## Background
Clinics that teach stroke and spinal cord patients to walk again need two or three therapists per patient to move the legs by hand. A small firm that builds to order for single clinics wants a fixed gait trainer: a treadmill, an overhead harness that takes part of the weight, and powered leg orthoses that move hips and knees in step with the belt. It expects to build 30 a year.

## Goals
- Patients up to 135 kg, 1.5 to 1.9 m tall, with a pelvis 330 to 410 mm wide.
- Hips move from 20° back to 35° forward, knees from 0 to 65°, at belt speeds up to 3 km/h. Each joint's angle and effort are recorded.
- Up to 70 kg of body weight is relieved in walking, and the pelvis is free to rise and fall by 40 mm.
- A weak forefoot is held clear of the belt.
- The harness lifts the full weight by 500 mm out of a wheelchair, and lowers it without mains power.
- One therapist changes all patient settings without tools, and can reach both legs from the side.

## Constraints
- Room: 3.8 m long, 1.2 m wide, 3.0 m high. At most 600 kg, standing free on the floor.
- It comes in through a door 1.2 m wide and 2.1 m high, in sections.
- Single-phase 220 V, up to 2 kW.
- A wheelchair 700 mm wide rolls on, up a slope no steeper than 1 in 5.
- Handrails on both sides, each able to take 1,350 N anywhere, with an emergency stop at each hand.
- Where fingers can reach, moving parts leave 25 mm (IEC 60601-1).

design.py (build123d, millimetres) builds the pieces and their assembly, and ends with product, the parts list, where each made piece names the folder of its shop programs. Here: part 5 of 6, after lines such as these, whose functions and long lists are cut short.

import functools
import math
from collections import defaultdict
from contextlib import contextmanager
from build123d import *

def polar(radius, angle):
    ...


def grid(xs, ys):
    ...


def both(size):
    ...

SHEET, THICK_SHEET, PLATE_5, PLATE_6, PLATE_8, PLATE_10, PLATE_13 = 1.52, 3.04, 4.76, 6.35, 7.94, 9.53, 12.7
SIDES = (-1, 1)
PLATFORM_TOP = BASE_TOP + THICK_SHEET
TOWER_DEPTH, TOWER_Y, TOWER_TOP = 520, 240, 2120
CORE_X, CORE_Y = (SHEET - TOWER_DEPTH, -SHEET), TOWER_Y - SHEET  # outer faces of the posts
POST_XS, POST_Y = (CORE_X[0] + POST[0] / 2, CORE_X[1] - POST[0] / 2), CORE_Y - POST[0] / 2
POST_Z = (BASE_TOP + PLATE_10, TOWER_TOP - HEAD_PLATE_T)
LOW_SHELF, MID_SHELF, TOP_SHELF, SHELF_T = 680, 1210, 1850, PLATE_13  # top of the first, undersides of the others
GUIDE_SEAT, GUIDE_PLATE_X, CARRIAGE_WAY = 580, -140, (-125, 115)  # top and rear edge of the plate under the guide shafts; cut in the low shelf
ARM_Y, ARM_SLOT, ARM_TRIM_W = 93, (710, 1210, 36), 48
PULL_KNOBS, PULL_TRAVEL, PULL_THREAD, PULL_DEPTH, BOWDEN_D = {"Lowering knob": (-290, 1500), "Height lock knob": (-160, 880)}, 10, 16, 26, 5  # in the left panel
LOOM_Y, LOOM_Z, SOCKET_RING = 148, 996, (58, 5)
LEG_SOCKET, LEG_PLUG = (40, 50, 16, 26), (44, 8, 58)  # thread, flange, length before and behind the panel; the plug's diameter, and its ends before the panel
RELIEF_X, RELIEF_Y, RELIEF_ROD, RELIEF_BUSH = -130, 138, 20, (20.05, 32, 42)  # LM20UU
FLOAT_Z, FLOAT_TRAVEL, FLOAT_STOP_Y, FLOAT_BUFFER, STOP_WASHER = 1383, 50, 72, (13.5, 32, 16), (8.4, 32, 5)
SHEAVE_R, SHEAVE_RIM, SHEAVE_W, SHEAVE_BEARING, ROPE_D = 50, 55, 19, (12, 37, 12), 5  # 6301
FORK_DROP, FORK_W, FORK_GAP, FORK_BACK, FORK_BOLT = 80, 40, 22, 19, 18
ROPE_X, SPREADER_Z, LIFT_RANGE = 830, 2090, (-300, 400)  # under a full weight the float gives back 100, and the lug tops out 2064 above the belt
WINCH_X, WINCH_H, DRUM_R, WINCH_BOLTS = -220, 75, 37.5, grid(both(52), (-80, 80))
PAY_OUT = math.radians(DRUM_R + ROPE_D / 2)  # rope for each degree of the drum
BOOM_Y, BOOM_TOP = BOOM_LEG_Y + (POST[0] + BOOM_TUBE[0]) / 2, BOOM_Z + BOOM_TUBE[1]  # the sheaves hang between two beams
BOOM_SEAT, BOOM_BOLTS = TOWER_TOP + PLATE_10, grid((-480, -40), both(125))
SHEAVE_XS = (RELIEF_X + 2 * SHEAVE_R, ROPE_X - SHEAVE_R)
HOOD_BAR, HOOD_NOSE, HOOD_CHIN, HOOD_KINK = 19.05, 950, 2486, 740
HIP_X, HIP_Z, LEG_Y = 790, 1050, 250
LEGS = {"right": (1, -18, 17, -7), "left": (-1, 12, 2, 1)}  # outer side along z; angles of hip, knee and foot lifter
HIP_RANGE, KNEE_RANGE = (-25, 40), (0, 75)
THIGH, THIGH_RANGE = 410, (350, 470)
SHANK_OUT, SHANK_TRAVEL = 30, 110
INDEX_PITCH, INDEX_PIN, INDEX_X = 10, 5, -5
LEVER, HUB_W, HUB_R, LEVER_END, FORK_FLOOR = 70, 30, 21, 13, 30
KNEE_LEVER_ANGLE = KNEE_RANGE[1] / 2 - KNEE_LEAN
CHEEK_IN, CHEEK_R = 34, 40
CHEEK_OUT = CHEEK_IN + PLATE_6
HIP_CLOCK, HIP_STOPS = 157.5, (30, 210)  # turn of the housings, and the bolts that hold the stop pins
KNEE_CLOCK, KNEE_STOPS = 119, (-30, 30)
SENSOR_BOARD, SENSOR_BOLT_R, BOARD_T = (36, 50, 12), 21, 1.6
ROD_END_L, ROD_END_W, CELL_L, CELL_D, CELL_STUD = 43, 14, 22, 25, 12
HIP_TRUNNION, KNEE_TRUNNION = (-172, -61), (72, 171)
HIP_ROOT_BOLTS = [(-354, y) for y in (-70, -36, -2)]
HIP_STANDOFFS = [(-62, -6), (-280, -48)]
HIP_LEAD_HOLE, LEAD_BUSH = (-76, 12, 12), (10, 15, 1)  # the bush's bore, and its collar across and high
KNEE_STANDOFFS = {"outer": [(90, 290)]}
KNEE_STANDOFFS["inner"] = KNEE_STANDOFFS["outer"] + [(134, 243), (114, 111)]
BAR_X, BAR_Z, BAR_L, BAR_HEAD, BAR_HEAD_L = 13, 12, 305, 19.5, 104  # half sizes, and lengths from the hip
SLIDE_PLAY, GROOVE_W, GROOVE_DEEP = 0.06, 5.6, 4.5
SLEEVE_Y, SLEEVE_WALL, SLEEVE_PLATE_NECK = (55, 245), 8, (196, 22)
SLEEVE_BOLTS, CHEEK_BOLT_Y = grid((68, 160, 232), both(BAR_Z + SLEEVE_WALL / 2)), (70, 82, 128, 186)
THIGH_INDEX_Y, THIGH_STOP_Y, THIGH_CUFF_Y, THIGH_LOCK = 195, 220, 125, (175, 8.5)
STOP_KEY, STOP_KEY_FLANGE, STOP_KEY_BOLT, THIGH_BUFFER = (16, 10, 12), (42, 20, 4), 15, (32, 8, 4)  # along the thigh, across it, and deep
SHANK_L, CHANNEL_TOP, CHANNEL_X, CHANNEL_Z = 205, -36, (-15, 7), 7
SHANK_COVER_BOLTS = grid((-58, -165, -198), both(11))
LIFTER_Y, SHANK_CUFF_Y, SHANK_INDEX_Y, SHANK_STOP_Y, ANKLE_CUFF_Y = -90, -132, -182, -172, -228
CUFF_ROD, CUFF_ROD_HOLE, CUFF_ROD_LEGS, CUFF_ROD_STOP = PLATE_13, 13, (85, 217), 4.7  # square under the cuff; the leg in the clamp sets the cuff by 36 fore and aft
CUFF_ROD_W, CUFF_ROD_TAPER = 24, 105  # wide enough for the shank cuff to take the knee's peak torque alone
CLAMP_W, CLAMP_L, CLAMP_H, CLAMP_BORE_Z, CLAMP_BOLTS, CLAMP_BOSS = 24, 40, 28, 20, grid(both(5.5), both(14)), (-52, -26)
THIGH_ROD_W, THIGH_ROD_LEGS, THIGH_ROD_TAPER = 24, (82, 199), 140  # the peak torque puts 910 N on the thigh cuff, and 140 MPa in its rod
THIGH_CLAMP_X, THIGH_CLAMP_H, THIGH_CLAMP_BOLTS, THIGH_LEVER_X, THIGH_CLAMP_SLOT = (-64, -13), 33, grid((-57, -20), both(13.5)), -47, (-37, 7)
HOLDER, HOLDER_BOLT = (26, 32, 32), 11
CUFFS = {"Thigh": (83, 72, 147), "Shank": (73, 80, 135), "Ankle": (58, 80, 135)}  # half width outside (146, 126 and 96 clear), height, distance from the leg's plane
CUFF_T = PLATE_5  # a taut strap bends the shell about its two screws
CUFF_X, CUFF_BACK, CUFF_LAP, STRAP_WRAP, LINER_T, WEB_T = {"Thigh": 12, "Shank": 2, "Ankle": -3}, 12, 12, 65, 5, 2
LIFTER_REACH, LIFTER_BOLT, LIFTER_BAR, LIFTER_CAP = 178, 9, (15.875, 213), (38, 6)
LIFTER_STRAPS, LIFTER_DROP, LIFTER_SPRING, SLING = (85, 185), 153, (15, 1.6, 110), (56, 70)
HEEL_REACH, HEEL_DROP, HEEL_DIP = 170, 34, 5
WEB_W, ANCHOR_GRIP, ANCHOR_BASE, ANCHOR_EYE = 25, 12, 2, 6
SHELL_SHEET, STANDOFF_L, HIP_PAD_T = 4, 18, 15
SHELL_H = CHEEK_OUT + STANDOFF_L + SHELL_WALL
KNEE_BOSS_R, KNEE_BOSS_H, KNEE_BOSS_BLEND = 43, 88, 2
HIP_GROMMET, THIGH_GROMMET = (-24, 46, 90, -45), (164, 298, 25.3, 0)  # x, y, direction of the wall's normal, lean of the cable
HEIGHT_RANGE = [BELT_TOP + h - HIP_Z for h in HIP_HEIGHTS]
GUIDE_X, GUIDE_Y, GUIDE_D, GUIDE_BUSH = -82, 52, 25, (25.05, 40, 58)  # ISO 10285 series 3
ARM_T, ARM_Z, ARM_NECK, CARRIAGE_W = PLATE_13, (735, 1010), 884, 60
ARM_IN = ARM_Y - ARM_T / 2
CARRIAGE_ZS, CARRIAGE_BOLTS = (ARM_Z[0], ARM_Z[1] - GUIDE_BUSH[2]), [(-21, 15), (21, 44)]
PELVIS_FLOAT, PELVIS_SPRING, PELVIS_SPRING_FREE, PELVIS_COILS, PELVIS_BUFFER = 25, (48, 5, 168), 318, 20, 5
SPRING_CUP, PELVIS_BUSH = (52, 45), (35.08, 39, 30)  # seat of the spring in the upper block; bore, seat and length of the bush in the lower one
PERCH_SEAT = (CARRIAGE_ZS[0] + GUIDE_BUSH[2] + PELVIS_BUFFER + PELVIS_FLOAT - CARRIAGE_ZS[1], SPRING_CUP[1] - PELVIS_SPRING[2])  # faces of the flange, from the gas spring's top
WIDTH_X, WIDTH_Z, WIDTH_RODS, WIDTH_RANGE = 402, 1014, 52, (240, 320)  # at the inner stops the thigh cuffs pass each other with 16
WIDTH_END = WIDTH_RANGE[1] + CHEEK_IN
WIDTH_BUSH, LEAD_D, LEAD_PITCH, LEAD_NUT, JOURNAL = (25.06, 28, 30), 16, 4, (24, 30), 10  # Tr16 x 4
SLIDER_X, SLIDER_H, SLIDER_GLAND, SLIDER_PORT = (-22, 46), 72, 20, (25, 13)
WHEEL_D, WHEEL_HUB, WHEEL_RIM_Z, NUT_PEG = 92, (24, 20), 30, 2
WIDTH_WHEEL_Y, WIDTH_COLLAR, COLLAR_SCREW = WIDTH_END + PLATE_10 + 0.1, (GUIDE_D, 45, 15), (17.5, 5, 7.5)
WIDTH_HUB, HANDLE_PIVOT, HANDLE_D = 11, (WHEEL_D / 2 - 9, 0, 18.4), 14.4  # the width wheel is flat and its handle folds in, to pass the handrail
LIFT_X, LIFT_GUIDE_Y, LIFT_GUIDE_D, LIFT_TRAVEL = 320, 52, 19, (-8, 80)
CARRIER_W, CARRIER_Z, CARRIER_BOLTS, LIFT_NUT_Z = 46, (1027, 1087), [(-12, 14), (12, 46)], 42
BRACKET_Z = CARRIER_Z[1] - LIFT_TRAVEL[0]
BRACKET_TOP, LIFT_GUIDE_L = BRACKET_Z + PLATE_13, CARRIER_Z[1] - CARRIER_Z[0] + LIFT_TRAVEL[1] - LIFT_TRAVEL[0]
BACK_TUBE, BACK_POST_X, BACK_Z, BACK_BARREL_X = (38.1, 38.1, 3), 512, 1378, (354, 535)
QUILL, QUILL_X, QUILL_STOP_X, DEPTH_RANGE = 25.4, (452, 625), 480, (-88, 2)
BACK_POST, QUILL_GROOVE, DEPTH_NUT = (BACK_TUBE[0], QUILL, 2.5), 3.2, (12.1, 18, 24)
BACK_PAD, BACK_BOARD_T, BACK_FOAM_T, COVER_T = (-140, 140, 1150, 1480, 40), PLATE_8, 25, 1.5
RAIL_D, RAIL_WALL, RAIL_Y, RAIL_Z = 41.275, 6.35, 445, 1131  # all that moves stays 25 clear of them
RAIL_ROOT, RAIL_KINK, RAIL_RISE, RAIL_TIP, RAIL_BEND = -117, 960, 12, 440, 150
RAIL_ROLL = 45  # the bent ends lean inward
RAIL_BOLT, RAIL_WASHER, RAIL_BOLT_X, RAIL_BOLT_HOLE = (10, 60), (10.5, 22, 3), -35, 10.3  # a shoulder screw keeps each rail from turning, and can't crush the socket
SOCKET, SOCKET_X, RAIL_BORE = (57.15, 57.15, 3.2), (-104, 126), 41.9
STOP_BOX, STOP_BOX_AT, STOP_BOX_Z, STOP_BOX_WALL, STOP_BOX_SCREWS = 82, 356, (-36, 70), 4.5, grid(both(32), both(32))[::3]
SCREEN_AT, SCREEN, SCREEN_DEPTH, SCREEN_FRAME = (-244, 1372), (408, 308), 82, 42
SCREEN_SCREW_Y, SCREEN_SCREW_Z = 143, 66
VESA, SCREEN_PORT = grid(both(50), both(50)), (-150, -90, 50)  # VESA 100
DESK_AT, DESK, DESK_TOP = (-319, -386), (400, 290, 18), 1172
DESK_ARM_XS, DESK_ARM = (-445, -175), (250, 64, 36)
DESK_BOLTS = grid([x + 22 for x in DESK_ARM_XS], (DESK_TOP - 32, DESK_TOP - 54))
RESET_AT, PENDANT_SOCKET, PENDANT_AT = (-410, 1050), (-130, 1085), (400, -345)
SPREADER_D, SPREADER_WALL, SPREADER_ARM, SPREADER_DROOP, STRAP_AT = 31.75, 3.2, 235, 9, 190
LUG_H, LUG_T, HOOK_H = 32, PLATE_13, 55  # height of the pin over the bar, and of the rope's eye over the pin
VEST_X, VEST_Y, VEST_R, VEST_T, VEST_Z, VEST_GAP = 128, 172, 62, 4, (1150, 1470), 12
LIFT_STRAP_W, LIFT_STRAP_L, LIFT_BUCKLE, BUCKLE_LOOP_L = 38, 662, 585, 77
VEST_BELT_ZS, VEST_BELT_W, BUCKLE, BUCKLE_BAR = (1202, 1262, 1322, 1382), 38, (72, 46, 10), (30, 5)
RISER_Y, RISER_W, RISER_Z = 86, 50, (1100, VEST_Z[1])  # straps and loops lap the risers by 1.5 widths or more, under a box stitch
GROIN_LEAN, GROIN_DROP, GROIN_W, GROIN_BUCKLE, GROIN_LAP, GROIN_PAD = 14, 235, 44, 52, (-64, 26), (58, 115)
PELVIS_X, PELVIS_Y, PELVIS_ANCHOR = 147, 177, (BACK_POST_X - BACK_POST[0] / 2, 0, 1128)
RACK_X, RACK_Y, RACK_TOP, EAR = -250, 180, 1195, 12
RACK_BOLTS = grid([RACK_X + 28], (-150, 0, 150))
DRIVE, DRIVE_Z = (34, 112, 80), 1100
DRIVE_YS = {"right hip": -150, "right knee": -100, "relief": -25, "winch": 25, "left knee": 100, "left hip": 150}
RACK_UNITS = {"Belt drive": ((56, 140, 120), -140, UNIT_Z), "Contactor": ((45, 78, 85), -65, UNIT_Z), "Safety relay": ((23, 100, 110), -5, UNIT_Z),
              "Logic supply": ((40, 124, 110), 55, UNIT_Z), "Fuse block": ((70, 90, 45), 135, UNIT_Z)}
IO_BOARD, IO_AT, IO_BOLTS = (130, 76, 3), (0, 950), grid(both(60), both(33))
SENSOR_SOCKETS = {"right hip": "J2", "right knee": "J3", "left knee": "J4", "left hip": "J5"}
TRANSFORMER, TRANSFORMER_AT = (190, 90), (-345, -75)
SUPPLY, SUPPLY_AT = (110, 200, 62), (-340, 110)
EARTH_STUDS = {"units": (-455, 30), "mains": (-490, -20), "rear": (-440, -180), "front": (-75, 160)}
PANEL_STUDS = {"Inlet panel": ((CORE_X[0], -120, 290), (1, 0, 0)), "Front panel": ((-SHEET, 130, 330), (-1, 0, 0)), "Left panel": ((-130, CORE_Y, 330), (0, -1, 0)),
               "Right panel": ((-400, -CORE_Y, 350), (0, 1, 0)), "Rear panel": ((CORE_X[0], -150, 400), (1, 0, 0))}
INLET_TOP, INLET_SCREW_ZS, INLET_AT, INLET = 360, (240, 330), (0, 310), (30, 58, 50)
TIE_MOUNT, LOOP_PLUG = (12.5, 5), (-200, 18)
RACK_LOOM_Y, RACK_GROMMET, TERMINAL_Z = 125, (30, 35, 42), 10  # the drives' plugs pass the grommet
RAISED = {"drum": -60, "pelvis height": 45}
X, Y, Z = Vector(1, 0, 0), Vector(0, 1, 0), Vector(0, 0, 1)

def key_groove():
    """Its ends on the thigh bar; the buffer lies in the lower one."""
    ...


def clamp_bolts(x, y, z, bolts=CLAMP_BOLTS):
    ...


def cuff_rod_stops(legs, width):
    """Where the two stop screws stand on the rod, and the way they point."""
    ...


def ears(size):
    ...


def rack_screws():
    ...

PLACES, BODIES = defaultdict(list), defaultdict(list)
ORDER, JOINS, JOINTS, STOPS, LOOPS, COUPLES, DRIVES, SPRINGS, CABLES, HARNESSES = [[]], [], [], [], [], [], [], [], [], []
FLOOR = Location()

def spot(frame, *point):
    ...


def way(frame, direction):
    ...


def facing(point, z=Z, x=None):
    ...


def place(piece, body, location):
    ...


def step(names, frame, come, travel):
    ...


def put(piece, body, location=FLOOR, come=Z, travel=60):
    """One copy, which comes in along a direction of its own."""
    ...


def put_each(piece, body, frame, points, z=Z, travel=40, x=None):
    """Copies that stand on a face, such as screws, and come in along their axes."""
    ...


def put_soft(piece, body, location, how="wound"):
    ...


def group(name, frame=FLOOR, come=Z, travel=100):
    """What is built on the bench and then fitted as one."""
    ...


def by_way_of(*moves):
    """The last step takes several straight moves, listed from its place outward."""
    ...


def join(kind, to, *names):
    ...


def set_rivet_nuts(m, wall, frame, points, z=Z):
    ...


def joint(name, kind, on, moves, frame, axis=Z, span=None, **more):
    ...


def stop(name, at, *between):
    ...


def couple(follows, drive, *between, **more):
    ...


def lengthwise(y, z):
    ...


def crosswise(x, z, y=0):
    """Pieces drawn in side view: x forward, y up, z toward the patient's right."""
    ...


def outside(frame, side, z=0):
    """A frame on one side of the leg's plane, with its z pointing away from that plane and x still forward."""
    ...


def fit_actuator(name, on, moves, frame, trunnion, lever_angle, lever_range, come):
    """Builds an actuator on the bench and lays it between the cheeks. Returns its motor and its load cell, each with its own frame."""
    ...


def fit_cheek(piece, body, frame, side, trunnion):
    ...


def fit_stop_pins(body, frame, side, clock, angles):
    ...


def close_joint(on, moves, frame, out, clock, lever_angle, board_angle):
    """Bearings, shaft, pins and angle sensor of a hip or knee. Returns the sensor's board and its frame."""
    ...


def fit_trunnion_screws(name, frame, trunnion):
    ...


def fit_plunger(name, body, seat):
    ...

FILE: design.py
def fit_cuff(size, body, frame, out, x, y, z):
    """A clamp on the link's outer face, the rod that leads behind the leg, and the cuff on it. Every size of cuff fits every rod."""
    half, _, inward = CUFFS[size]
    if size == "Thigh":
        mount, legs, width, rod_z, lever_x, stop_screw = "Thigh", THIGH_ROD_LEGS, THIGH_ROD_W, CUFF_ROD / 2, THIGH_LEVER_X, "Cap screw M3x6"
        screw, bolts, handle = "Cap screw M6x45", clamp_bolts(0, 0, THIGH_CLAMP_H, THIGH_CLAMP_BOLTS), -X
    else:
        mount, legs, width, rod_z, lever_x, stop_screw = "Cuff", CUFF_ROD_LEGS, CUFF_ROD_W, CLAMP_BORE_Z - (CUFF_ROD_W - CUFF_ROD) / 2, sum(CLAMP_BOSS) / 2, "Button screw M4x10"
        screw, bolts, handle = "Cap screw M5x35", clamp_bolts(0, 0, CLAMP_H), Vector(-1, out * 0.6, 0)
    seat, rod_x = outside(frame * Pos(x, y), out, z), -half - HOLDER[0] / 2
    centre = frame * facing((CUFF_X[size], y, -out * inward), Y * out, X)
    rod = frame * facing((CUFF_X[size] + rod_x, y, out * (z + rod_z)), Y * out, X)
    # The two levers set the cuff fore and aft and across, as far as the rod's stop screws; these settings aren't listed as joints
    with group(f"cuff {len(PLACES['Cuff holder']) + 1}"):
        put(f"{mount} rod", body, rod)
        put(f"{mount} clamp", body, seat, X, 80)
        put("Cuff holder", body, centre * Pos(rod_x, 0, 0), Y, 90)
        for point, up in cuff_rod_stops(legs, width):
            put_each(stop_screw, body, rod, [point], up)
        put("Clamping lever", body, seat * facing((lever_x, 0, rod_z + width - CUFF_ROD / 2), Z, handle))
        put("Clamping lever", body, centre * facing((rod_x - CUFF_ROD / 2, 0, 0), -X, Y))
        cuff = put(f"{size} cuff", body, centre, X)
        put_each("Button screw M4x12", body, centre, [(CUFF_T - half, 0, h) for h in both(HOLDER_BOLT)], X)
        join("glue", cuff, put(f"{size} liner", body, centre, X, 110))
    by_way_of(way(frame, X * -130), way(frame, Z * out * 30), way(frame, X * -45), way(frame, Z * out * 340))
    put_each(screw, body, seat, bolts, travel=50)
    join("glue", cuff, put_soft(f"{size} strap", body, centre))  # the strap closes on glued hook-and-loop tape


def leg_frames(leg):
    out, hip_angle, knee_angle, _ = LEGS[leg]
    hip = facing((HIP_X, -out * LEG_Y, HIP_Z), -Y, X)
    thigh = hip * Rot(0, 0, hip_angle)
    knee = thigh * Pos(0, -THIGH)
    return hip, thigh, knee, knee * Rot(0, 0, -knee_angle)


def build_lower_leg(leg, found):
    """Thigh sleeve, knee and shank."""
    out, _, knee_angle, _ = LEGS[leg]
    _, _, knee, shin = leg_frames(leg)
    sleeve_, shank_, slider, lever = f"{leg} thigh sleeve", f"{leg} shank", f"{leg} shank slider", KNEE_LEVER_ANGLE - knee_angle
    put("Thigh sleeve", sleeve_, knee)
    put("Sleeve plate", sleeve_, knee, X)
    put_each("Countersunk screw M4x16", sleeve_, knee, [(BAR_X + PLATE_10, y, z) for y, z in SLEEVE_BOLTS], X)
    for s in (-out, out):
        found["knee cheek"] = fit_cheek("Knee cheek", sleeve_, knee, s, KNEE_TRUNNION)
        put_each("Button screw M5x16", sleeve_, knee, [(BAR_X + PLATE_10 / 2, y, s * CHEEK_OUT) for y in CHEEK_BOLT_Y], Z * s)
        if s != out:
            fit_stop_pins(sleeve_, knee, out, KNEE_CLOCK, KNEE_STOPS)
            found["knee actuator"] = fit_actuator(f"{leg} knee", sleeve_, shank_, knee, KNEE_TRUNNION, lever, [KNEE_LEVER_ANGLE - a for a in KNEE_RANGE], Z * out)
    fit_trunnion_screws(f"{leg} knee", knee, KNEE_TRUNNION)
    put("Shank bar", shank_, shin, Vector(polar(1, knee_angle - 90)), 120)
    found["knee board"] = close_joint(sleeve_, shank_, knee, out, KNEE_CLOCK, lever, KNEE_CLOCK - 90)
    on_board = found["knee board"][1] * Pos(0, 0, BOARD_T)
    put("Encoder bridge", sleeve_, on_board)
    put_each("Cap screw M3x20", sleeve_, on_board, [(0, y, 14) for y in both(SENSOR_BOLT_R)])
    bar = put("Shank slider", slider, shin * Pos(0, -SHANK_OUT), -X)
    put("Shank cover", shank_, shin, -X, 20)
    put_each("Button screw M4x10", shank_, shin, [(CHANNEL_X[0] - THICK_SHEET, y, z) for y, z in SHANK_COVER_BOLTS], -X)
    screw, = put_each("Button screw M5x12", shank_, shin, [(HUB_W / 2, SHANK_STOP_Y, 0)], X)
    knob = fit_plunger(f"{leg} shank plunger", shank_, outside(shin * Pos(sum(CHANNEL_X) / 2, SHANK_INDEX_Y), out, HUB_W / 2))
    span = (-SHANK_OUT, SHANK_TRAVEL - SHANK_OUT)
    joint(f"{leg} knee", "hinge", sleeve_, shank_, knee, -Z, [a - knee_angle for a in KNEE_RANGE], after=RAISED)
    joint(f"{leg} shank length", "slide", shank_, slider, shin * Pos(sum(CHANNEL_X) / 2, SHANK_INDEX_Y), -Y, span, after={f"{leg} shank plunger": 6}, holds_by=[knob, bar])
    for end in span:
        stop(f"{leg} shank length", end, bar, screw)


def build_leg(leg):
    """One orthosis without its shells, from the width slider down. Returns the copies that its wiring meets."""
    out, hip_angle, _, _ = LEGS[leg]
    hip, thigh, knee, _ = leg_frames(leg)
    unit, thigh_, sleeve_, lever, found = f"{leg} hip unit", f"{leg} thigh", f"{leg} thigh sleeve", hip_angle - 90, {}
    build_width_slider(leg, found)
    for s in (-out, out):
        found["hip cheek"] = fit_cheek("Hip cheek", unit, hip, s, HIP_TRUNNION)
        put_each("Cap screw M8x20", unit, hip, [(x, y, s * CHEEK_OUT) for x, y in HIP_ROOT_BOLTS], Z * s)
        if s != out:
            found["hip actuator"] = fit_actuator(f"{leg} hip", unit, thigh_, hip, HIP_TRUNNION, lever, [a - 90 for a in HIP_RANGE], Z * out)
            bar = put("Thigh bar", thigh_, thigh, X, 80)
            fit_stop_pins(unit, hip, out, HIP_CLOCK, HIP_STOPS)
    join("press", found["hip cheek"], *put_each("Lead bush", unit, hip, [(*HIP_LEAD_HOLE[:2], out * CHEEK_OUT)], Z * out))
    fit_trunnion_screws(f"{leg} hip", hip, HIP_TRUNNION)
    found["hip board"] = close_joint(unit, thigh_, hip, out, HIP_CLOCK, lever, HIP_CLOCK)
    put_each("Cap screw M3x6", unit, found["hip board"][1], [(0, y, BOARD_T) for y in both(SENSOR_BOLT_R)])
    joint(f"{leg} hip", "hinge", unit, thigh_, hip, Z, [a - hip_angle for a in HIP_RANGE], after=RAISED)
    buffer = join("glue", bar, put("Thigh buffer", thigh_, thigh * facing((SLIDE_PLAY - BAR_X + GROOVE_DEEP, key_groove()[0], 0), -X, Y), Z, 15))
    with group(f"{leg} lower leg", knee, -Y, 230):
        build_lower_leg(leg, found)
    back = knee * facing((-BAR_X - SLEEVE_WALL, THIGH_STOP_Y, 0), X, Y)
    key = put("Stop key", sleeve_, back, -Z, 20)
    put_each("Button screw M5x10", sleeve_, back * Pos(0, 0, -STOP_KEY_FLANGE[2]), grid(both(STOP_KEY_BOLT), [0]), -Z, 20)
    # The lever clamps the slide: it holds the lower leg while the plunger is pulled, and takes up the play in walking.
    put("Clamping lever", sleeve_, knee * facing((SLIDE_PLAY - BAR_X, *THIGH_LOCK), -X, Z * -out), Z, 25)
    knob = fit_plunger(f"{leg} thigh plunger", sleeve_, outside(knee * Pos(INDEX_X, THIGH_INDEX_Y), out, BAR_Z + SLEEVE_WALL))
    span = [length - THIGH for length in THIGH_RANGE]
    joint(f"{leg} thigh length", "slide", thigh_, sleeve_, knee * Pos(0, THIGH_INDEX_Y), -Y, span, after={f"{leg} thigh plunger": 6}, holds_by=[knob, bar])
    for end, piece in zip(span, (bar, buffer)):
        stop(f"{leg} thigh length", end, piece, key)
    return found


def grommet_frame(frame, x, y, normal, lean):
    return frame * facing((x, y), Vector(polar(1, normal)), Vector(polar(1, normal - 90)))


def fit_shell(piece, body, frame, side, points):
    put_each("Shell standoff", body, frame, [(x, y, side * CHEEK_OUT) for x, y in points], Z * side)
    half = put(piece, body, frame, Z * side, 90)
    put_each("Shell washer", body, frame, [(x, y, side * SHELL_H) for x, y in points], Z * side)
    put_each("Shell screw", body, frame, [(x, y, side * (SHELL_H + 1)) for x, y in points], Z * side)
    return half


def close_leg(leg, found):
    """Wiring, shells and pads. The leg is then run on the bench, from its plug."""
    out, (hip, _, knee, _) = LEGS[leg][0], leg_frames(leg)
    unit, sleeve_ = f"{leg} hip unit", f"{leg} thigh sleeve"
    halves = {1: "Hip shell right", -1: "Hip shell left"}
    under = fit_shell(halves[-out], unit, hip, -out, HIP_STANDOFFS)
    for z in (SHELL_H, SHELL_H + HIP_PAD_T):
        under = join("glue", under, put("Hip pad", unit, hip * Pos(0, 0, z if out < 0 else -z - HIP_PAD_T), Z * -out))
    found["hip grommet"] = step([place("Hip grommet", unit, grommet_frame(hip, *HIP_GROMMET))], hip, Z * out, 70)[0]
    inner = fit_shell(f"{leg.title()} thigh inner shell", sleeve_, knee, -out, KNEE_STANDOFFS["inner"])
    join("glue", inner, put_soft("Front seam strip", sleeve_, knee), put_soft("Top seam strip", sleeve_, knee))  # laid along the rim, not wound
    found["thigh grommet"] = step([place("Thigh grommet", sleeve_, grommet_frame(knee, *THIGH_GROMMET))], knee, Z * out, 70)[0]
    wire_leg(leg, found)
    fit_shell(halves[out], unit, hip, out, HIP_STANDOFFS)
    fit_shell(f"{leg.title()} thigh outer shell", sleeve_, knee, out, KNEE_STANDOFFS["outer"])
    put("Shell washer", sleeve_, outside(knee, out, KNEE_BOSS_H))
    put("Tapping screw", sleeve_, outside(knee, out, KNEE_BOSS_H + 1))


def dress_leg(leg):
    """Plug, cuffs and foot lifter."""
    (out, _, _, swing), (_, _, knee, shin) = LEGS[leg], leg_frames(leg)
    sleeve_, shank_, foot, middle = f"{leg} thigh sleeve", f"{leg} shank", f"{leg} foot lifter", sum(CHANNEL_X) / 2
    put("Leg plug", "frame", leg_socket_frame(leg), Z, 25)
    fit_cuff("Thigh", sleeve_, knee, out, 0, THIGH_CUFF_Y, BAR_Z + SLEEVE_WALL)
    fit_cuff("Shank", shank_, shin, out, middle, SHANK_CUFF_Y, HUB_W / 2)
    fit_cuff("Ankle", f"{leg} shank slider", shin, out, middle, ANKLE_CUFF_Y - SHANK_OUT, CHANNEL_Z - SLIDE_PLAY)
    arm = outside(shin * Pos(0, LIFTER_Y), out, HUB_W / 2)
    put("Lifter arm", shank_, arm)
    put_each("Button screw M5x20", shank_, arm, [(middle, y, PLATE_13) for y in both(LIFTER_BOLT)])
    bar = put("Lifter bar", shank_, arm * facing((LIFTER_REACH, 0, 0), -Z), Z, 20)
    put_each("Button screw M6x25", shank_, arm, [(LIFTER_REACH, 0, PLATE_13)])
    hanger, inward = shin * Pos(LIFTER_REACH, LIFTER_Y) * Rot(0, 0, swing), -out * sum(LIFTER_STRAPS) / 2
    join("glue", bar, put("Strap spacer", shank_, outside(hanger, -out, LIFTER_STRAPS[0] + WEB_W / 2 + 0.3), Z, 105))
    tip = arm * facing((LIFTER_REACH, 0, -LIFTER_BAR[1]), -Z)
    put("Lifter cap", shank_, tip, Z, 10)
    put_each("End washer", shank_, tip, [(0, 0, LIFTER_CAP[1])], travel=10)
    put_each("Button screw M6x20", shank_, tip, [(0, 0, LIFTER_CAP[1] + 2)], travel=24)
    top, lower = -LIFTER_DROP - ANCHOR_BASE, []
    bottom = top - LIFTER_SPRING[2] - 2 * ANCHOR_EYE
    for z in LIFTER_STRAPS:
        strap = put_soft("Lifter strap", foot, hanger * Pos(0, 0, -out * z), "threaded")
        upper = join("clamp", strap, put("Spring anchor", foot, hanger * facing((0, top, -out * z), Y, X), -Z, 20))
        lower.append(put("Spring anchor", foot, hanger * facing((0, bottom, -out * z), -Y, Z), Z, 20))
        join("linked", put_soft("Lifter spring", foot, hanger * facing((0, top - ANCHOR_EYE, -out * z), -Y, X + Z), "opened"), upper, lower[-1])
    sling = put("Foot sling", foot, hanger * facing((0, bottom - ANCHOR_BASE, inward), X, -Z), -Y, 16)
    join("clamp", sling, *lower)
    join("sew", sling, put_soft("Heel strap", foot, hanger * Pos(0, bottom - ANCHOR_BASE - HEEL_DROP, inward) * Rot(0, 0, HEEL_DIP) * Rot(90, 0, 0)))
    joint(foot, "hinge", shank_, foot, hanger * Pos(0, 0, inward), slack=True, holds_by="load")

def build_carriage():
    """Two blocks on ball bushes. A gas spring passes through the lower one, and a coil spring on its head carries the weight of carrier and legs."""
    guides, seat, head = grid([0], both(GUIDE_Y)), Pos(GUIDE_X, 0, GUIDE_SEAT), Pos(GUIDE_X, 0, CARRIAGE_ZS[1])

    def fit_block(piece, here):
        name = put(piece, "carriage", here)
        put_each("Carriage ball bush", "carriage", here, guides, travel=70, x=X)
        put_each("Set screw M5x12", "carriage", here, [(NUT_PEG - GUIDE_BUSH[1] / 2 - 12, y, GUIDE_BUSH[2] / 2) for _, y in guides], -X)
        return name

    lower = put_each("Lower buffer", "frame", seat, guides)
    upper = put_each("Upper buffer", "frame", Pos(GUIDE_X, 0, MID_SHELF), guides, -Z)
    join("glue", "Guide plate-1", *lower)
    join("glue", "Middle shelf-1", *upper)
    with group("carriage"):  # two straps in the arms' screw holes keep the coil spring pressed until the arms are on
        strut = step([place("Gas spring rod", "frame", Pos(GUIDE_X, 0, POST_Z[0])), place("Gas spring tube", "strut", head)], FLOOR, Z, 12)
        here, top = Pos(GUIDE_X, 0, CARRIAGE_ZS[0]), GUIDE_BUSH[2]
        with group("lower carriage block", FLOOR, Z, 240):
            low = fit_block("Lower carriage block", here)
            join("press", low, put("Pelvis bush", "carriage", here * Pos(0, 0, top - PELVIS_BUSH[2])))
            rise = join("glue", low, put("Rise buffer", "carriage", here * Pos(0, 0, top)))
        perch = put("Spring perch", "strut", head, Z, 240)
        spring = put("Pelvis spring", "strut", head * Pos(0, 0, PERCH_SEAT[1]), Z, 150)
        with group("carriage block", FLOOR, Z, 60):
            high = fit_block("Carriage block", head)
            sink = join("glue", high, put("Sink buffer", "carriage", head * facing((0, 0, SPRING_CUP[1]), -Z)))
    by_way_of(Z * 12, X * 150)
    put_each("Guide shaft", "frame", seat, guides, travel=TOWER_TOP - GUIDE_SEAT)
    put_each("Cap screw M10x25", "frame", seat * Pos(0, 0, -SHELF_T), guides, -Z)
    SPRINGS.append({"copy": spring, "from": ["strut", spot(head, 0, 0, PERCH_SEAT[1])], "to": ["carriage", spot(head, 0, 0, SPRING_CUP[1])]})
    # The black knob frees the gas spring to set the height for a patient. In walking it stays locked, and the carriage floats on the coil spring.
    joint("pelvis height", "slide", "frame", "strut", head, Z, HEIGHT_RANGE, holds_by=strut,
          after={"height lock knob": PULL_TRAVEL, "folding handle": 90, "drum": LIFT_RANGE[0] / PAY_OUT, "right knee": 50, "left hip": 28})
    joint("pelvis float", "slide", "strut", "carriage", Pos(GUIDE_X, 0, sum(ARM_Z) / 2), Z, both(PELVIS_FLOAT), holds_by="load",
          after={"height lock knob": PULL_TRAVEL, "pelvis height": PELVIS_FLOAT})  # the height is set so that the feet reach the belt at the bottom of the float
    stop("pelvis height", HEIGHT_RANGE[0], low, lower[0])
    stop("pelvis height", HEIGHT_RANGE[1], high, upper[0])
    stop("pelvis float", -PELVIS_FLOAT, sink, perch)
    stop("pelvis float", PELVIS_FLOAT, rise, perch)


def fit_handwheel(piece, body, hub):
    put(piece, body, hub, Z, 30)
    put_each("Set screw M5x6", body, hub, [(0, JOURNAL / 2 + 6, WHEEL_HUB[1] / 2)], Y, 15)


def build_back_cushion():
    """A screw raises the bracket on two guides; another pushes the quill with the cushion out of its barrel."""
    block_at, bracket_at, axis = Pos(LIFT_X, 0, CARRIER_Z[0]), Pos(LIFT_X, 0, BRACKET_Z), lengthwise(0, BACK_Z)
    guides = grid([0], both(LIFT_GUIDE_Y))
    with group("back cushion", FLOOR, Z, 200):
        carrier = put("Carrier block", "carriage", block_at)
        nut, screw = step([place("Cushion nut", "carriage", block_at * Pos(0, 0, LIFT_NUT_Z - LEAD_NUT[1] / 2)), place("Cushion screw", "cushion screw", bracket_at)], FLOOR, Z, 140)
        put_each("Set screw M5x12", "carriage", block_at, [(NUT_PEG - LEAD_NUT[0] / 2 - 12, 0, LIFT_NUT_Z)], -X)
        with group("cushion bracket", FLOOR, Z, 160):
            bracket = put("Cushion bracket", "cushion", bracket_at)
            post = join("weld", bracket, put("Cushion post", "cushion", Pos(BACK_POST_X, 0, 0)))
            barrel = join("weld", post, put("Cushion barrel", "cushion", axis, Y))
            join("weld", barrel, put("Barrel end", "cushion", axis * Pos(0, 0, BACK_BARREL_X[0]), -Z))
            join("glue", barrel, put("Quill liner", "cushion", axis, Z, 100))
            join("crimp", post, *put_each("Rivet nut M5", "cushion", FLOOR, [PELVIS_ANCHOR], -X, 20))
            join("press", bracket, put("Trunnion bush", "cushion", bracket_at, -Z))
            put_each("Cushion guide", "cushion", bracket_at, guides, -Z)
            put_each("Cap screw M8x25", "cushion", bracket_at * Pos(0, 0, PLATE_13), guides)
        washer = put_each("End washer", "cushion", bracket_at * Pos(0, 0, -LIFT_GUIDE_L), guides, -Z)[0]
        put_each("Button screw M6x12", "cushion", bracket_at * Pos(0, 0, -LIFT_GUIDE_L - 2), guides, -Z)
        fit_handwheel("Plain handwheel", "cushion screw", bracket_at * Pos(0, 0, PLATE_13 + 0.2))
        with group("quill", axis, Z, 240):
            quill = put("Quill", "quill", axis)
            depth_nut, depth_screw = step([place("Depth nut", "quill", axis * Pos(0, 0, QUILL_X[0])), place("Depth screw", "depth screw", axis * Pos(0, 0, BACK_BARREL_X[0] + 0.1))], axis, -Z, 50)
            put_each("Set screw M4x5", "quill", axis, [(0, NUT_PEG - DEPTH_NUT[1] / 2 - 5, QUILL_X[0] + DEPTH_NUT[2] / 2)], -Y)
        put_each("Washer", "cushion", axis, [(0, BACK_TUBE[1] / 2, QUILL_STOP_X)], Y)
        pin, = put_each("Button screw M5x10", "cushion", axis, [(0, BACK_TUBE[1] / 2 + 1, QUILL_STOP_X)], Y)
        fit_handwheel("Handwheel", "depth screw", facing((BACK_BARREL_X[0] - PLATE_5 - 0.1, 0, BACK_Z), -X, Vector(0, -1, 0.5)))
        front = axis * Pos(0, -BACK_Z, QUILL_X[1])
        board = put("Back board", "quill", front)
        put_each("Cap screw M6x20", "quill", front, [(d, BACK_Z + d, BACK_BOARD_T) for d in both(6)])
        inner = join("glue", board, put("Back foam", "quill", front * Pos(0, 0, BACK_BOARD_T)))
        join("glue", inner, put("Back foam", "quill", front * Pos(0, 0, BACK_BOARD_T + BACK_FOAM_T)))
        join("glue", board, put("Back cover", "quill", front, Z, 80))
    joint("cushion height", "slide", "carriage", "cushion", bracket_at, Z, LIFT_TRAVEL, holds_by=[screw, nut])
    joint("cushion screw", "hinge", "cushion", "cushion screw", bracket_at)
    joint("cushion depth", "slide", "cushion", "quill", axis * Pos(0, 0, QUILL_STOP_X), Z, DEPTH_RANGE, holds_by=[depth_screw, depth_nut])
    joint("depth screw", "hinge", "cushion", "depth screw", axis * Pos(0, 0, BACK_BARREL_X[0]))
    couple("cushion screw", "cushion height", screw, nut, ratio=360 / LEAD_PITCH, unit=True)
    couple("depth screw", "cushion depth", depth_screw, depth_nut, ratio=-360 / 3, unit=True)
    stop("cushion height", LIFT_TRAVEL[0], bracket, carrier)
    stop("cushion height", LIFT_TRAVEL[1], washer, carrier)
    for end in DEPTH_RANGE:
        stop("cushion depth", end, quill, pin)


def build_width_slider(leg, found):
    unit, here = f"{leg} hip unit", crosswise(WIDTH_X, WIDTH_Z, -LEGS[leg][0] * LEG_Y)
    found["slider"] = put("Width slider", unit, here)
    for s in SIDES:
        join("press", found["slider"], *put_each("Width bush", unit, outside(here, s, CHEEK_IN - WIDTH_BUSH[2]), grid([0], both(WIDTH_RODS))))
    found["nut"] = put("Width nut", unit, here * Pos(0, 0, -LEAD_NUT[1] / 2))
    put_each("Set screw M5x12", unit, here, [(NUT_PEG - LEAD_NUT[0] / 2 - 12, 0)], -X)
    found["gland"] = put("Loom gland", unit, here * facing((SLIDER_X[0], SLIDER_PORT[0], 0), -X))
    found["bush"] = join("press", found["slider"], put("Loom bush", unit, here * facing((SLIDER_X[1], SLIDER_PORT[0], 0), -X), -Z, 20))


def build_carrier():
    """Arms, cushion and width shafts, and both legs on them."""
    beam, rods = crosswise(WIDTH_X, WIDTH_Z), grid([0], both(WIDTH_RODS))
    for s in SIDES:
        put("Carrier arm", "carriage", crosswise(0, 0, s * ARM_Y + ARM_T / 2), X, 140)
        put_each("Cap screw M8x25", "carriage", FLOOR, [(GUIDE_X + x, s * (ARM_IN + ARM_T), z + h) for z in CARRIAGE_ZS for x, h in CARRIAGE_BOLTS], Y * s, 30)
    build_back_cushion()
    for s in SIDES:
        put_each("Cap screw M8x25", "carriage", FLOOR, [(LIFT_X + x, s * (ARM_IN + ARM_T), CARRIER_Z[0] + h) for x, h in CARRIER_BOLTS], Y * s)
    shafts = put_each("Width shaft", "carriage", beam * Pos(0, 0, -WIDTH_END), rods, travel=480)
    put_each("Set screw M6x10", "carriage", beam, [(GUIDE_D / 2 + 10, y, z) for y, z in grid(both(WIDTH_RODS), both(ARM_Y))], X)
    screw = put("Width screw", "width screw", beam, Z, 480)
    joint("width screw", "hinge", "carriage", "width screw", beam)
    for leg, (out, *_) in LEGS.items():
        for s, rod in zip(SIDES, shafts):
            seat = beam * facing((0, s * WIDTH_RODS, out * (WIDTH_RANGE[0] - CHEEK_IN - WIDTH_COLLAR[2])), Z * out, X * s * out)
            collar = put("Width stop", "carriage", seat, Z, 180)
            join("clamp", rod, collar)
            put("Cap screw M5x14", "carriage", seat * facing(COLLAR_SCREW, Y))
            by_way_of(way(seat, Y * 25), way(seat, Z * 200))
        with group(f"{leg} leg", beam, Z * out, 200):
            found = build_leg(leg)
            close_leg(leg, found)
        with group(f"{leg} end plate", beam, Z * out, 90):
            end = put("End plate", "carriage", outside(beam, out, WIDTH_END))
            join("press", end, put("Trunnion bush", "carriage", outside(beam, out, WIDTH_END), -Z))
        put_each("Countersunk screw M10x30", "carriage", outside(beam, out, WIDTH_END + PLATE_10), rods)
        span = [y - LEG_Y for y in WIDTH_RANGE]
        joint(f"{leg} width", "slide", "carriage", f"{leg} hip unit", outside(beam, out, LEG_Y), Z, span)
        couple(f"{leg} width", "width screw", found["nut"], screw, ratio=-LEAD_PITCH / 360, unit=True)
        stop(f"{leg} width", span[0], found["slider"], collar)
        stop(f"{leg} width", span[1], found["slider"], end)
    hub = beam * Pos(0, 0, WIDTH_WHEEL_Y) * Rot(0, 0, -90)
    wheel = step([place("Width handwheel", "width screw", hub), place("Folding handle", "folding handle", hub * Pos(HANDLE_PIVOT))], hub, Z, 30)
    put_each("Set screw M5x6", "width screw", hub, [(0, JOURNAL / 2 + 6, WIDTH_HUB / 2)], Y, 15)
    joint("folding handle", "hinge", "width screw", "folding handle", hub * Pos(HANDLE_PIVOT), -Y, (0, 90), holds_by=wheel)


def rail_frame(side):
    return Pos(0, side * RAIL_Y, RAIL_Z) * Rot(side * RAIL_ROLL, 0, 0) * crosswise(0, 0)


def stop_box_frame(side):
    """It stands upright on the rail's bent end."""
    along = Vector(way(rail_frame(side), Vector(polar(1, RAIL_RISE))))
    return facing(Vector(RAIL_KINK, side * RAIL_Y, RAIL_Z) + along * STOP_BOX_AT, Z - along * along.Z, along)


def fit_handrails():
    axes, rails = [Pos(0, y, RAIL_Z) for y in both(RAIL_Y)], []
    for s, axis in zip(SIDES, axes):
        rails.append(put("Handrail", "frame", rail_frame(s), X, 280))
        put_each("Rail washer", "frame", axis, [(RAIL_BOLT_X, 0, SOCKET[1] / 2)])
        put_each("Rail bolt", "frame", axis, [(RAIL_BOLT_X, 0, SOCKET[1] / 2 + RAIL_WASHER[2])], travel=75)
        put_each("Lock nut M8", "frame", axis, [(RAIL_BOLT_X, 0, -SOCKET[1] / 2)], -Z)
        for end, x in zip(SIDES, SOCKET_X):
            put_each("Set screw M6x6", "frame", axis, [(x + end * PLATE_13 / 2, 0, end * (RAIL_D / 2 + 6))], Z * end)
    wire_stop_buttons()
    for side, s, axis, rail in zip(LEGS, SIDES, axes, rails):
        box = stop_box_frame(s)
        with group(f"{side} stop box", box):
            lid = put("Stop box lid", "frame", box)
            put("Stop button", "frame", box * Pos(0, 0, STOP_BOX_Z[1]))
            put("Button nut", "frame", box * facing((0, 0, STOP_BOX_Z[1] - STOP_BOX_WALL), -Z))
        join("clamp", rail, lid, put("Stop box base", "frame", box, -Z))
        put_each("Tapping screw", "frame", box * Pos(0, 0, -5), STOP_BOX_SCREWS, -Z, 55)
        join("glue", rail, put("Rail cap", "frame", box * facing((RAIL_TIP - STOP_BOX_AT, 0, 0), X)), put("Rail cap", "frame", axis * facing((RAIL_ROOT, 0, 0), -X)))


def build_console():
    """The right panel carries screen, reset button and the pendant's socket."""
    wall, screen = crosswise(0, 0, -TOWER_Y), crosswise(*SCREEN_AT, -TOWER_Y)
    weld_stud(put("Right panel", "frame", wall * Pos(0, 0, -SHEET)))
    put("Screen housing", "frame", screen)
    join("glue", *step([place("Panel computer", "frame", screen), place("Touch screen", "frame", screen * Pos(0, 0, SCREEN_DEPTH + 4))], screen, Z, 100))  # bonded by the computer's maker
    put_each("Button screw M4x10", "frame", screen * Pos(0, 0, -SHEET), VESA, -Z)
    for s in SIDES:
        put_each("Button screw M3x6", "frame", screen, [(s * SCREEN[0] / 2, y, SCREEN_SCREW_Z) for y in both(SCREEN_SCREW_Y)], X * s)
    for piece, nut, point in (("Reset button", "Button nut", RESET_AT), ("Pendant socket", "Socket nut", PENDANT_SOCKET)):
        put_each(piece, "frame", wall, [point])
        put_each(nut, "frame", wall * Pos(0, 0, -SHEET), [point], -Z)


def fit_desk():
    wall = crosswise(0, 0, -TOWER_Y)
    with group("keyboard shelf", wall):
        shelf_ = put("Keyboard shelf", "frame", facing((*DESK_AT, DESK_TOP), -Z, X))
        join("weld", shelf_, *[put("Shelf arm", "frame", facing((x, -TOWER_Y, DESK_TOP - SHEET), X, -Y), Y) for x in DESK_ARM_XS])
    put_each("Button screw M6x16", "frame", wall * Pos(0, 0, PLATE_5), DESK_BOLTS)


def lay_out_controls():
    join("rests", "Keyboard shelf-1", put("Keyboard", "frame", Pos(DESK_AT[0] + 10, DESK_AT[1] - 25, DESK_TOP), Z, 20))
    join("rests", "Right platform-1", put("Hoist pendant", "frame", Pos(*PENDANT_AT, PLATFORM_TOP)))
    lead("pendant", "3x0.25 coiled cord", PENDANT, socket("Pendant socket-1", "mould", crosswise(0, 0, -TOWER_Y), (*PENDANT_SOCKET, 36), Z),
         socket("Hoist pendant-1", "mould", Pos(*PENDANT_AT, PLATFORM_TOP), (0, 0, 12), -X), 1060, (-90, PENDANT_AT[1] + 10, 1010), (130, PENDANT_AT[1], 620), d=12)


def hang_harness():
    hub, centre = Pos(ROPE_X, 0, SPREADER_Z), Pos(ROPE_X, 0, 0)
    with group("spreader", FLOOR, X, 200):
        bar = put("Spreader bar", "harness", hub * lengthwise(0, 0))
        ORDER[-1].append({"put": [join("weld", bar, place("Spreader lug", "harness", hub * crosswise(0, 0)))], "along": bar})
        arms = [hub * Rot(-s * SPREADER_DROOP, 0, 0) for s in SIDES]
        join("weld", bar, *[put("Spreader end", "harness", arm * facing((0, s * SPREADER_ARM, 0), Y * s)) for s, arm in zip(SIDES, arms)])
        eyes = [join("weld", bar, put("Strap eye", "harness", arm * lengthwise(s * STRAP_AT, 0), Y)) for s, arm in zip(SIDES, arms)]
        pin = hub * crosswise(0, LUG_H)
        put("Hook load cell", "harness", hub * Pos(0, 0, LUG_H))
        put("Lever pin", "harness", outside(pin, 1, HUB_W / 2))
        put("Lock nut M8", "harness", outside(pin, -1, HUB_W / 2))
    lifts = [arm * crosswise(0, 0, s * STRAP_AT) for s, arm in zip(SIDES, arms)]
    straps = [join("linked", eye, put_soft("Lift strap", "harness", frame, "threaded")) for eye, frame in zip(eyes, lifts)]
    vest = put_soft("Vest", "harness", centre, "tied")  # wrapped round the patient and buckled
    risers = {s: [join("sew", vest, put_soft("Vest riser", "harness", centre * facing((x, s * RISER_Y, 0), X, Y), "threaded")) for x in (-VEST_X, VEST_X - WEB_T)] for s in SIDES}

    def fasten(strap, buckle, seat, rear, front):
        """The strap is sewn to the rear riser. Its front end is set to length in a buckle, whose loop is sewn to the front riser; its spare end is left off"""
        join("clamp", strap, put(buckle, "harness", seat, X))
        join("sew", rear, strap)
        join("sew", front, put_soft("Buckle loop", "harness", seat, "threaded"))

    for s, strap, frame in zip(SIDES, straps, lifts):
        fasten(strap, "Lift buckle", frame * Pos(VEST_X, -LIFT_BUCKLE), *risers[s])
        groin = centre * Pos(0, s * RISER_Y, VEST_Z[0]) * Rot(-s * GROIN_LEAN, 0, 0) * crosswise(0, 0)
        under = put_soft("Groin strap", "harness", groin, "threaded")
        join("sew", under, put_soft("Groin pad", "harness", groin, "threaded"))
        fasten(under, "Groin buckle", groin * Pos(VEST_X, -GROIN_BUCKLE) * Rot(180, 0, 0), *risers[s])
    put("Vest buckle", "cushion", centre * facing((PELVIS_X, 0, PELVIS_ANCHOR[2]), X, Y))
    put_soft("Pelvis belt", "cushion", centre * Pos(0, 0, PELVIS_ANCHOR[2]), "threaded")
    for piece, under in (("Washer", WEB_T), ("Button screw M5x16", WEB_T + 1)):
        put_each(piece, "cushion", Pos(-under, 0, 0), [PELVIS_ANCHOR], -X)
        by_way_of(X * -40, Z * 100, Y * 600)
    for z in VEST_BELT_ZS:
        put("Vest buckle", "harness", centre * facing((VEST_X, 0, z), X, Y))
        join("sew", put_soft("Vest belt", "harness", centre * Pos(0, 0, z), "threaded"), vest, *risers[-1], *risers[1])
    low, high, up, down = FLOAT_Z - FORK_DROP, BOOM_TOP - FORK_DROP, [0, 0, 1], [0, 0, -1]
    # One braided HMPE rope of 20 kN, spliced into the load link's eye, drawn in two lengths. It also turns the sheaves, and the float pays out twice its travel; neither is listed as a couple
    CABLES.append({"d": ROPE_D, "finish": "grey plastic", "through": [
        ["frame", [RELIEF_X - SHEAVE_R, 0, BOOM_SEAT + WINCH_H], down], ["float", [RELIEF_X - SHEAVE_R, 0, low], down], ["float", [RELIEF_X, 0, low - SHEAVE_R], [1, 0, 0]],
        ["float", [RELIEF_X + SHEAVE_R, 0, low], up], ["frame", [RELIEF_X + SHEAVE_R, 0, high], up], *[["frame", [x, 0, high + SHEAVE_R], [1, 0, 0]] for x in SHEAVE_XS],
        ["frame", [ROPE_X, 0, high], down], ["frame", [ROPE_X, 0, HOOD_CHIN], down]]})
    CABLES.append({"d": ROPE_D, "finish": "grey plastic", "through": [["frame", [ROPE_X, 0, HOOD_CHIN], down], ["harness", [ROPE_X, 0, SPREADER_Z + LUG_H + HOOK_H], down]]})
    joint("harness lift", "cord", "frame", "harness", Pos(ROPE_X, 0, HOOD_CHIN), -Z, LIFT_RANGE)


def on_rack(y, z):
    return facing((RACK_X, y, z), -X, -Y)


def weld_stud(panel):
    point, inward = PANEL_STUDS[panel[:-2]]
    join("weld", panel, put("Weld stud", "frame", facing(point, inward), Z, 20))
    return panel


def fit_electrics():
    floor = Pos(0, 0, POST_Z[0])
    put("Isolating transformer", "frame", floor * Pos(TRANSFORMER_AT))
    put_each("Cap screw M8x100", "frame", floor, [(*TRANSFORMER_AT, TRANSFORMER[1])], travel=105)
    supply = floor * facing(SUPPLY_AT, Z, Y)
    put("Motor supply", "frame", supply)
    put_each("Button screw M5x12", "frame", supply * Pos(0, 0, 2), ears(SUPPLY))
    for point in EARTH_STUDS.values():
        put("Earth stud", "frame", floor * Pos(point))
    with group("rack", FLOOR, -X, 320):
        plate = put("Rack plate", "frame")
        set_rivet_nuts(5, plate, FLOOR, rack_screws(), -X)
        join("snap", plate, *put_each("Rack grommet", "frame", FLOOR, [(RACK_X, y, LOOM_Z) for y in both(RACK_LOOM_Y)], X))
        step([place("Servo drive", "frame", on_rack(y, DRIVE_Z)) for y in DRIVE_YS.values()] + [place(piece, "frame", on_rack(y, z)) for piece, (_, y, z) in RACK_UNITS.items()], FLOOR, -X, 40)
        put_each("Button screw M5x12", "frame", Pos(-2, 0, 0), rack_screws(), -X)
        put_each("Board standoff", "frame", on_rack(*IO_AT), IO_BOLTS)
        put("Interface board", "frame", on_rack(*IO_AT) * Pos(0, 0, 10))
        put_each("Cap screw M3x6", "frame", on_rack(*IO_AT) * Pos(0, 0, 10 + BOARD_T), IO_BOLTS)
    put_each("Button screw M6x12", "frame", Pos(0, 0, LOW_SHELF + THICK_SHEET), RACK_BOLTS)
    wire_power()
    rear = facing((CORE_X[0], 0, 0), -X, -Y)
    with group("inlet panel", rear, Z, 60):
        weld_stud(put("Inlet panel", "frame", rear))
    put_each("Panel screw", "frame", rear * Pos(0, 0, THICK_SHEET), grid(both(POST_Y), INLET_SCREW_ZS))
    put("Mains inlet", "frame", rear * Pos(*INLET_AT, THICK_SHEET))
    put_each("Cap screw M3x6", "frame", rear * Pos(*INLET_AT, THICK_SHEET + 3), grid(both(21), [0]))
    wire_inlet()


def leg_socket_frame(leg):
    return lengthwise(-LEGS[leg][0] * LOOM_Y, LOOM_Z)


# ---------------------------------------------------------------- Wiring

PHASES = (("U", "red"), ("V", "white"), ("W", "black"))
ENCODER = (("+5V", "red", 0.15), ("0V", "black", 0.15), ("D+", "blue", 0.01), ("D-", "white", 0.01))
BRIDGE = (("+3V3", "red", 0.01), ("CELL_P", "green", 0.001), ("CELL_N", "white", 0.001), ("GND", "black", 0.01))
PENDANT = (("GND", "black", 0.01), ("UP", "white", 0.01), ("DOWN", "blue", 0.01))
TORQUE_OFF = (("STO 1", "brown", 0.1), ("STO 2", "white", 0.1), ("GND", "black", 0.2))
LIMITS = (("+24V_DRIVES", "red", 0.02), ("TOP", "white", 0.01), ("BOTTOM", "blue", 0.01))
SIGNAL_CABLE = {"kind": "4x0.08 screened robot cable", "d": 3.4}
LEG_CONTACTS = {"amps": 13, "mm2": 1.5, "keyed": "left and right have their own keying"}


def bus(supply, amps):
    return (supply, "red", amps), ("GND", "black", amps), ("CANH", "white", 0.05), ("CANL", "blue", 0.05)


def mains(circuit, amps):
    return (f"L {circuit}", "brown", amps), (f"N {circuit}", "blue", amps)


def socket(copy, kind, frame, point, out, row=None, **more):
    return {"on": copy, "by": kind, "at": spot(frame, *point), "out": way(frame, out), **({"row": way(frame, row)} if row else {}), **more}


def on_board(board, ref, **more):
    return {"board": board, "ref": ref, **more}


def hold(frame, point, along, **by):
    return {**by, "at": spot(frame, *point), "along": way(frame, along)}


def tie(copy, body, frame, point, normal, along, bundle):
    """A cable tie on a mount that is stuck to a copy."""
    seat = frame * facing(point, normal, along)
    return hold(seat, (0, 0, TIE_MOUNT[1] + bundle / 2), X, tie=join("glue", copy, put("Tie mount", body, seat, Z, 10)))


def cable(start, end, cores, first_pins=(1, 1), **kind):
    return {**kind, "from": start, "to": end, "cores": [[net, *[str(pin + k) for pin in first_pins], colour, amps] for k, (net, colour, amps) in enumerate(cores)]}


def harness(name, ends, holds, runs, **conductors):
    """Laid after the last step so far. In a run, the cut length to the next end or hold follows each end or hold."""
    HARNESSES.append({"name": name, "after": ORDER[-1][-1]["put"][0], "ends": ends, "holds": holds, "runs": runs, **conductors})


def lead(name, kind, cores, start, end, *run, **more):
    """One cable between two ends, by way of lengths, points and holds."""
    holds = {f"tie {k}": stage for k, stage in enumerate(run) if isinstance(stage, dict)}
    via = [f"tie {k}" if isinstance(stage, dict) else stage for k, stage in enumerate(run)]
    harness(name, {"a": start, "b": end}, holds, [["a", *via, "b"]], cables=[cable("a", "b", cores, kind=kind, **more)])


def motor_leads(axis, drive, motor, first_pins=(1, 1), brake=False):
    """Three phases, a contact for the screens, four for the encoder, and two for a brake."""
    def wire(net, k, size, amps):
        return [f"{axis} {net}", f"{drive}.{first_pins[0] + k}", f"{motor}.{first_pins[1] + k}", size, amps]

    wires = [wire(phase, k, f"AWG16 flex {colour}", 9) for k, (phase, colour) in enumerate(PHASES)] + [wire(f"brake {pole}", k, "AWG22 orange", 0.4) for k, pole in ((8, "+"), (9, "-")) if brake]
    return wires, [cable(drive, motor, [(f"{axis} encoder {net}", *rest) for net, *rest in ENCODER], [pin + 4 for pin in first_pins], **SIGNAL_CABLE)]


def joint_leads(leg, ends):
    """Motor, encoder and sensor of hip and knee, from each of these ends to the next. A plug pair has twelve contacts for each joint."""
    wires, cables = [], []
    for part, pairs in (("hip", {"leg plug": 1}), ("knee", {"leg plug": 13, "loop plug": 1})):
        axis = f"{leg} {part}"
        power = {end: pin for end, pin in {f"{part} drive": 1, **pairs, f"{part} motor": 1}.items() if end in ends}
        sensor = {end: pin + 8 * (end in pairs) for end, pin in {f"{part} input": 1, **pairs, f"{part} board": 1}.items() if end in ends}
        if power:
            angle, force = (f"{net}{list(SENSOR_SOCKETS).index(axis) + 1}" + f">{net}" * (f"{part} board" in ends) for net in ("ANGLE", "FORCE"))
            phases, feedback = motor_leads(axis, *power, list(power.values()))
            wires += phases
            cables += feedback + [cable(*sensor, (("+5V", "red", 0.03), ("GND", "black", 0.03), (angle, "blue", 0.01), (force, "white", 0.01)), sensor.values(), **SIGNAL_CABLE)]
    return {"wires": wires, "cables": cables}


def terminal(unit, kind, face, across=0, depth=TERMINAL_Z, **more):
    """On a unit of the rack: in its top (Y) or bottom (-Y) at a depth, or in its front (Z) at that height."""
    size, y, z = RACK_UNITS.get(unit) or (DRIVE, DRIVE_YS[unit], DRIVE_Z)
    copy = f"{unit}-1" if unit in RACK_UNITS else f"Servo drive-{list(DRIVE_YS).index(unit) + 1}"
    return socket(copy, kind, on_rack(y, z), (across, depth, size[2]) if face == Z else (across, face.Y * size[1] / 2, depth), face, X, **more)


def drive_output(axis):
    return terminal(axis, "Mini-Fit 2x5", -Y, depth=62, keyed="label and lead length")


def wire_leg_socket(leg, outlet):
    """Made up on the bench; its four plugs go through the rack's grommet one by one."""
    ends = {"leg plug": socket("Front panel-1", "M40 24", leg_socket_frame(leg), (0, 0, -LEG_SOCKET[3]), -Z, drawn=outlet, **LEG_CONTACTS)}
    for part in ("hip", "knee"):
        ends |= {f"{part} drive": drive_output(f"{leg} {part}"), f"{part} input": on_board("Interface board-1", SENSOR_SOCKETS[f"{leg} {part}"], keyed="label and lead length")}
    harness(f"{leg} leg socket", ends, {"rack": hold(FLOOR, (RACK_X, -LEGS[leg][0] * RACK_LOOM_Y, LOOM_Z), X)},
            [["hip drive", 105, "rack"], ["knee drive", 105, "rack"], ["hip input", 130, "rack"], ["knee input", 150, "rack"], {"via": ["rack", 232, "leg plug"], "cover": "sleeve"}], **joint_leads(leg, ends))


def wire_leg(leg, found):
    """One harness runs from the plug at the tower to the hip. The loop over the hip, which flexes at each stride, is a spare of its own with its two grommets."""
    out, (hip, _, knee, _) = LEGS[leg][0], leg_frames(leg)
    port = WIDTH_Z + SLIDER_PORT[0]

    def on_cheek(part, x, y, along, bundle):
        frame, body = (hip, f"{leg} hip unit") if part == "hip" else (knee, f"{leg} thigh sleeve")
        return tie(found[f"{part} cheek"], body, frame, (x, y, out * CHEEK_OUT), Z * out, along, bundle)

    def at_joint(part, x):
        motor, rear, *_ = found[f"{part} actuator"]
        return {f"{part} motor": socket(motor, "Mini-Fit 2x4", rear, (x, 0, 0), Z, Y, fitted_in_place=True, **({"exit": way(rear, X)} if part == "knee" else {})),
                f"{part} board": on_board(found[f"{part} board"][0], "J1")}

    def loop_plug(mate, leaves):
        return {"loop plug": socket(found["hip cheek"], "Mini-Fit 2x6", hip, (*LOOP_PLUG, out * (CHEEK_OUT + 5.5)), leaves, Y, mates=f"{leg} {mate}.loop plug", fitted_in_place=True)}

    holds = {"slider": hold(FLOOR, (WIDTH_X + SLIDER_X[0] - 12, -out * LEG_Y, port), X, by=found["gland"]), "fork": hold(FLOOR, (WIDTH_X + SLIDER_X[1] - 2, -out * LEG_Y, port), X, by=found["bush"]),
             "cheek": on_cheek("hip", -263, 14, X, 9), "hip sensor": on_cheek("hip", -80, 27, X, 4)}
    outlet, plug = (f"Leg {half}-{list(LEGS).index(leg) + 1}" for half in ("socket", "plug"))
    ends = {"leg plug": socket(outlet, "M40 24", leg_socket_frame(leg), (0, 0, LEG_PLUG[2]), Z, drawn=plug, after=plug, **LEG_CONTACTS),
            **loop_plug("knee", -X), **at_joint("hip", 8)}
    runs = [{"via": ["leg plug", 520, (210, -out * 200, 870), "slider", 78, (WIDTH_X, -out * LEG_Y, port), "fork"], "cover": "sleeve"}, ["fork", 87, "hip motor"],
            ["fork", 110, spot(hip, -300, -6, out * 34), "cheek"], ["cheek", 54, "loop plug"], ["cheek", 195, spot(hip, -200, 35, out * 44), "hip sensor", 70, "hip board"]]
    harness(f"{leg} hip", ends, holds, runs, **joint_leads(leg, ends))
    lean = Vector(polar(1, HIP_GROMMET[2] + HIP_GROMMET[3]))
    holds = {"hip grommet": hold(hip, Vector(*HIP_GROMMET[:2]) + lean * 12, lean, by=found["hip grommet"]),
             "thigh grommet": hold(grommet_frame(knee, *THIGH_GROMMET), (0, 0, 12), Z, by=found["thigh grommet"]),
             "upper thigh": on_cheek("knee", 44, 222, Y, 4), "lower thigh": on_cheek("knee", 30, 104, Y, 4)}
    ends = {**loop_plug("hip", X), **at_joint("knee", -20)}
    runs = [{"via": ["loop plug", 210, spot(hip, -135, 8, out * 44), spot(hip, -104, 4, out * 26), spot(hip, -60, 16, out * 3), "hip grommet"], "cover": "ties"},
            {"via": ["hip grommet", 430, spot(hip, 60, 92, 0), spot(hip, 150, 20, 0), spot(knee, 210, 350, 0), "thigh grommet"], "cover": "sleeve"}, ["thigh grommet", 68, "knee motor"],
            ["thigh grommet", 185, spot(knee, 130, 290, out * 28), spot(knee, 100, 268, out * 47), "upper thigh", 124, "lower thigh", 118, spot(knee, 48, 50, out * 49), "knee board"]]
    harness(f"{leg} knee", ends, holds, runs, **joint_leads(leg, ends))
    for part, run in (("hip", [148, spot(hip, -70, 0, out * 12), spot(hip, *HIP_LEAD_HOLE[:2], out * CHEEK_OUT), on_cheek("hip", -50, 19, X, 3), 36]),
                      ("knee", [172, spot(knee, 113, 50, out * 25), spot(knee, 75, 35, out * 47)])):
        _, _, cell, frame = found[f"{part} actuator"]
        lead(f"{leg} {part} load cell", "4x0.05 screened robot cable", BRIDGE, socket(cell, "lead", frame, (CELL_D / 2, 0, 0), X), on_board(found[f"{part} board"][0], "J2"), *run, d=2.4)


def winding(x, y):
    return socket("Isolating transformer-1", "lead", Pos(*TRANSFORMER_AT, POST_Z[0] + TRANSFORMER[1]), (x, y), Z)


def earth(name, stud, level, angle, end, *run):
    """The ring terminals are stacked on a stud of the foot plate and fanned out."""
    ring_ = socket(f"Earth stud-{list(EARTH_STUDS).index(stud) + 1}", "ring M5", Pos(*EARTH_STUDS[stud], POST_Z[0]), (0, 0, 5 + 3 * level), Vector(polar(1, angle)), Z)
    harness(f"{name} earth", {"a": ring_, "b": end}, {}, [["a", *run, "b"]], wires=[["PE", "a.1", "b.1", "1.5 mm2 green-yellow"]])


def bond_panels():
    """Each coated panel round the mains parts has a lead of its own, which is undone with the panel tilted out."""
    leads = (("rear", 0, 130, 150), ("front", 0, -70, 210), ("front", 1, 160, 210), ("rear", 1, -30, 220), ("rear", 2, 95, 270))
    for k, ((panel, (point, inward)), (*stud, length)) in enumerate(zip(PANEL_STUDS.items(), leads), 1):
        earth(panel.lower(), *stud, socket(f"Weld stud-{k}", "ring M5", Pos(point), inward, -Z, Vector(inward)), length)


def wire_inlet():
    inlet = Pos(CORE_X[0] - THICK_SHEET + INLET[2], -INLET_AT[0], INLET_AT[1])
    lead("mains", "2x1.5 cable", mains("mains", 9), socket("Mains inlet-1", "spade 6.3", inlet, (0, 0, 15), X, Y), winding(-30, 40), 115)
    earth("inlet", "mains", 0, 0, socket("Mains inlet-1", "spade 6.3", inlet, (-10, 0, -INLET[1] / 2), -Z, Y), 85)
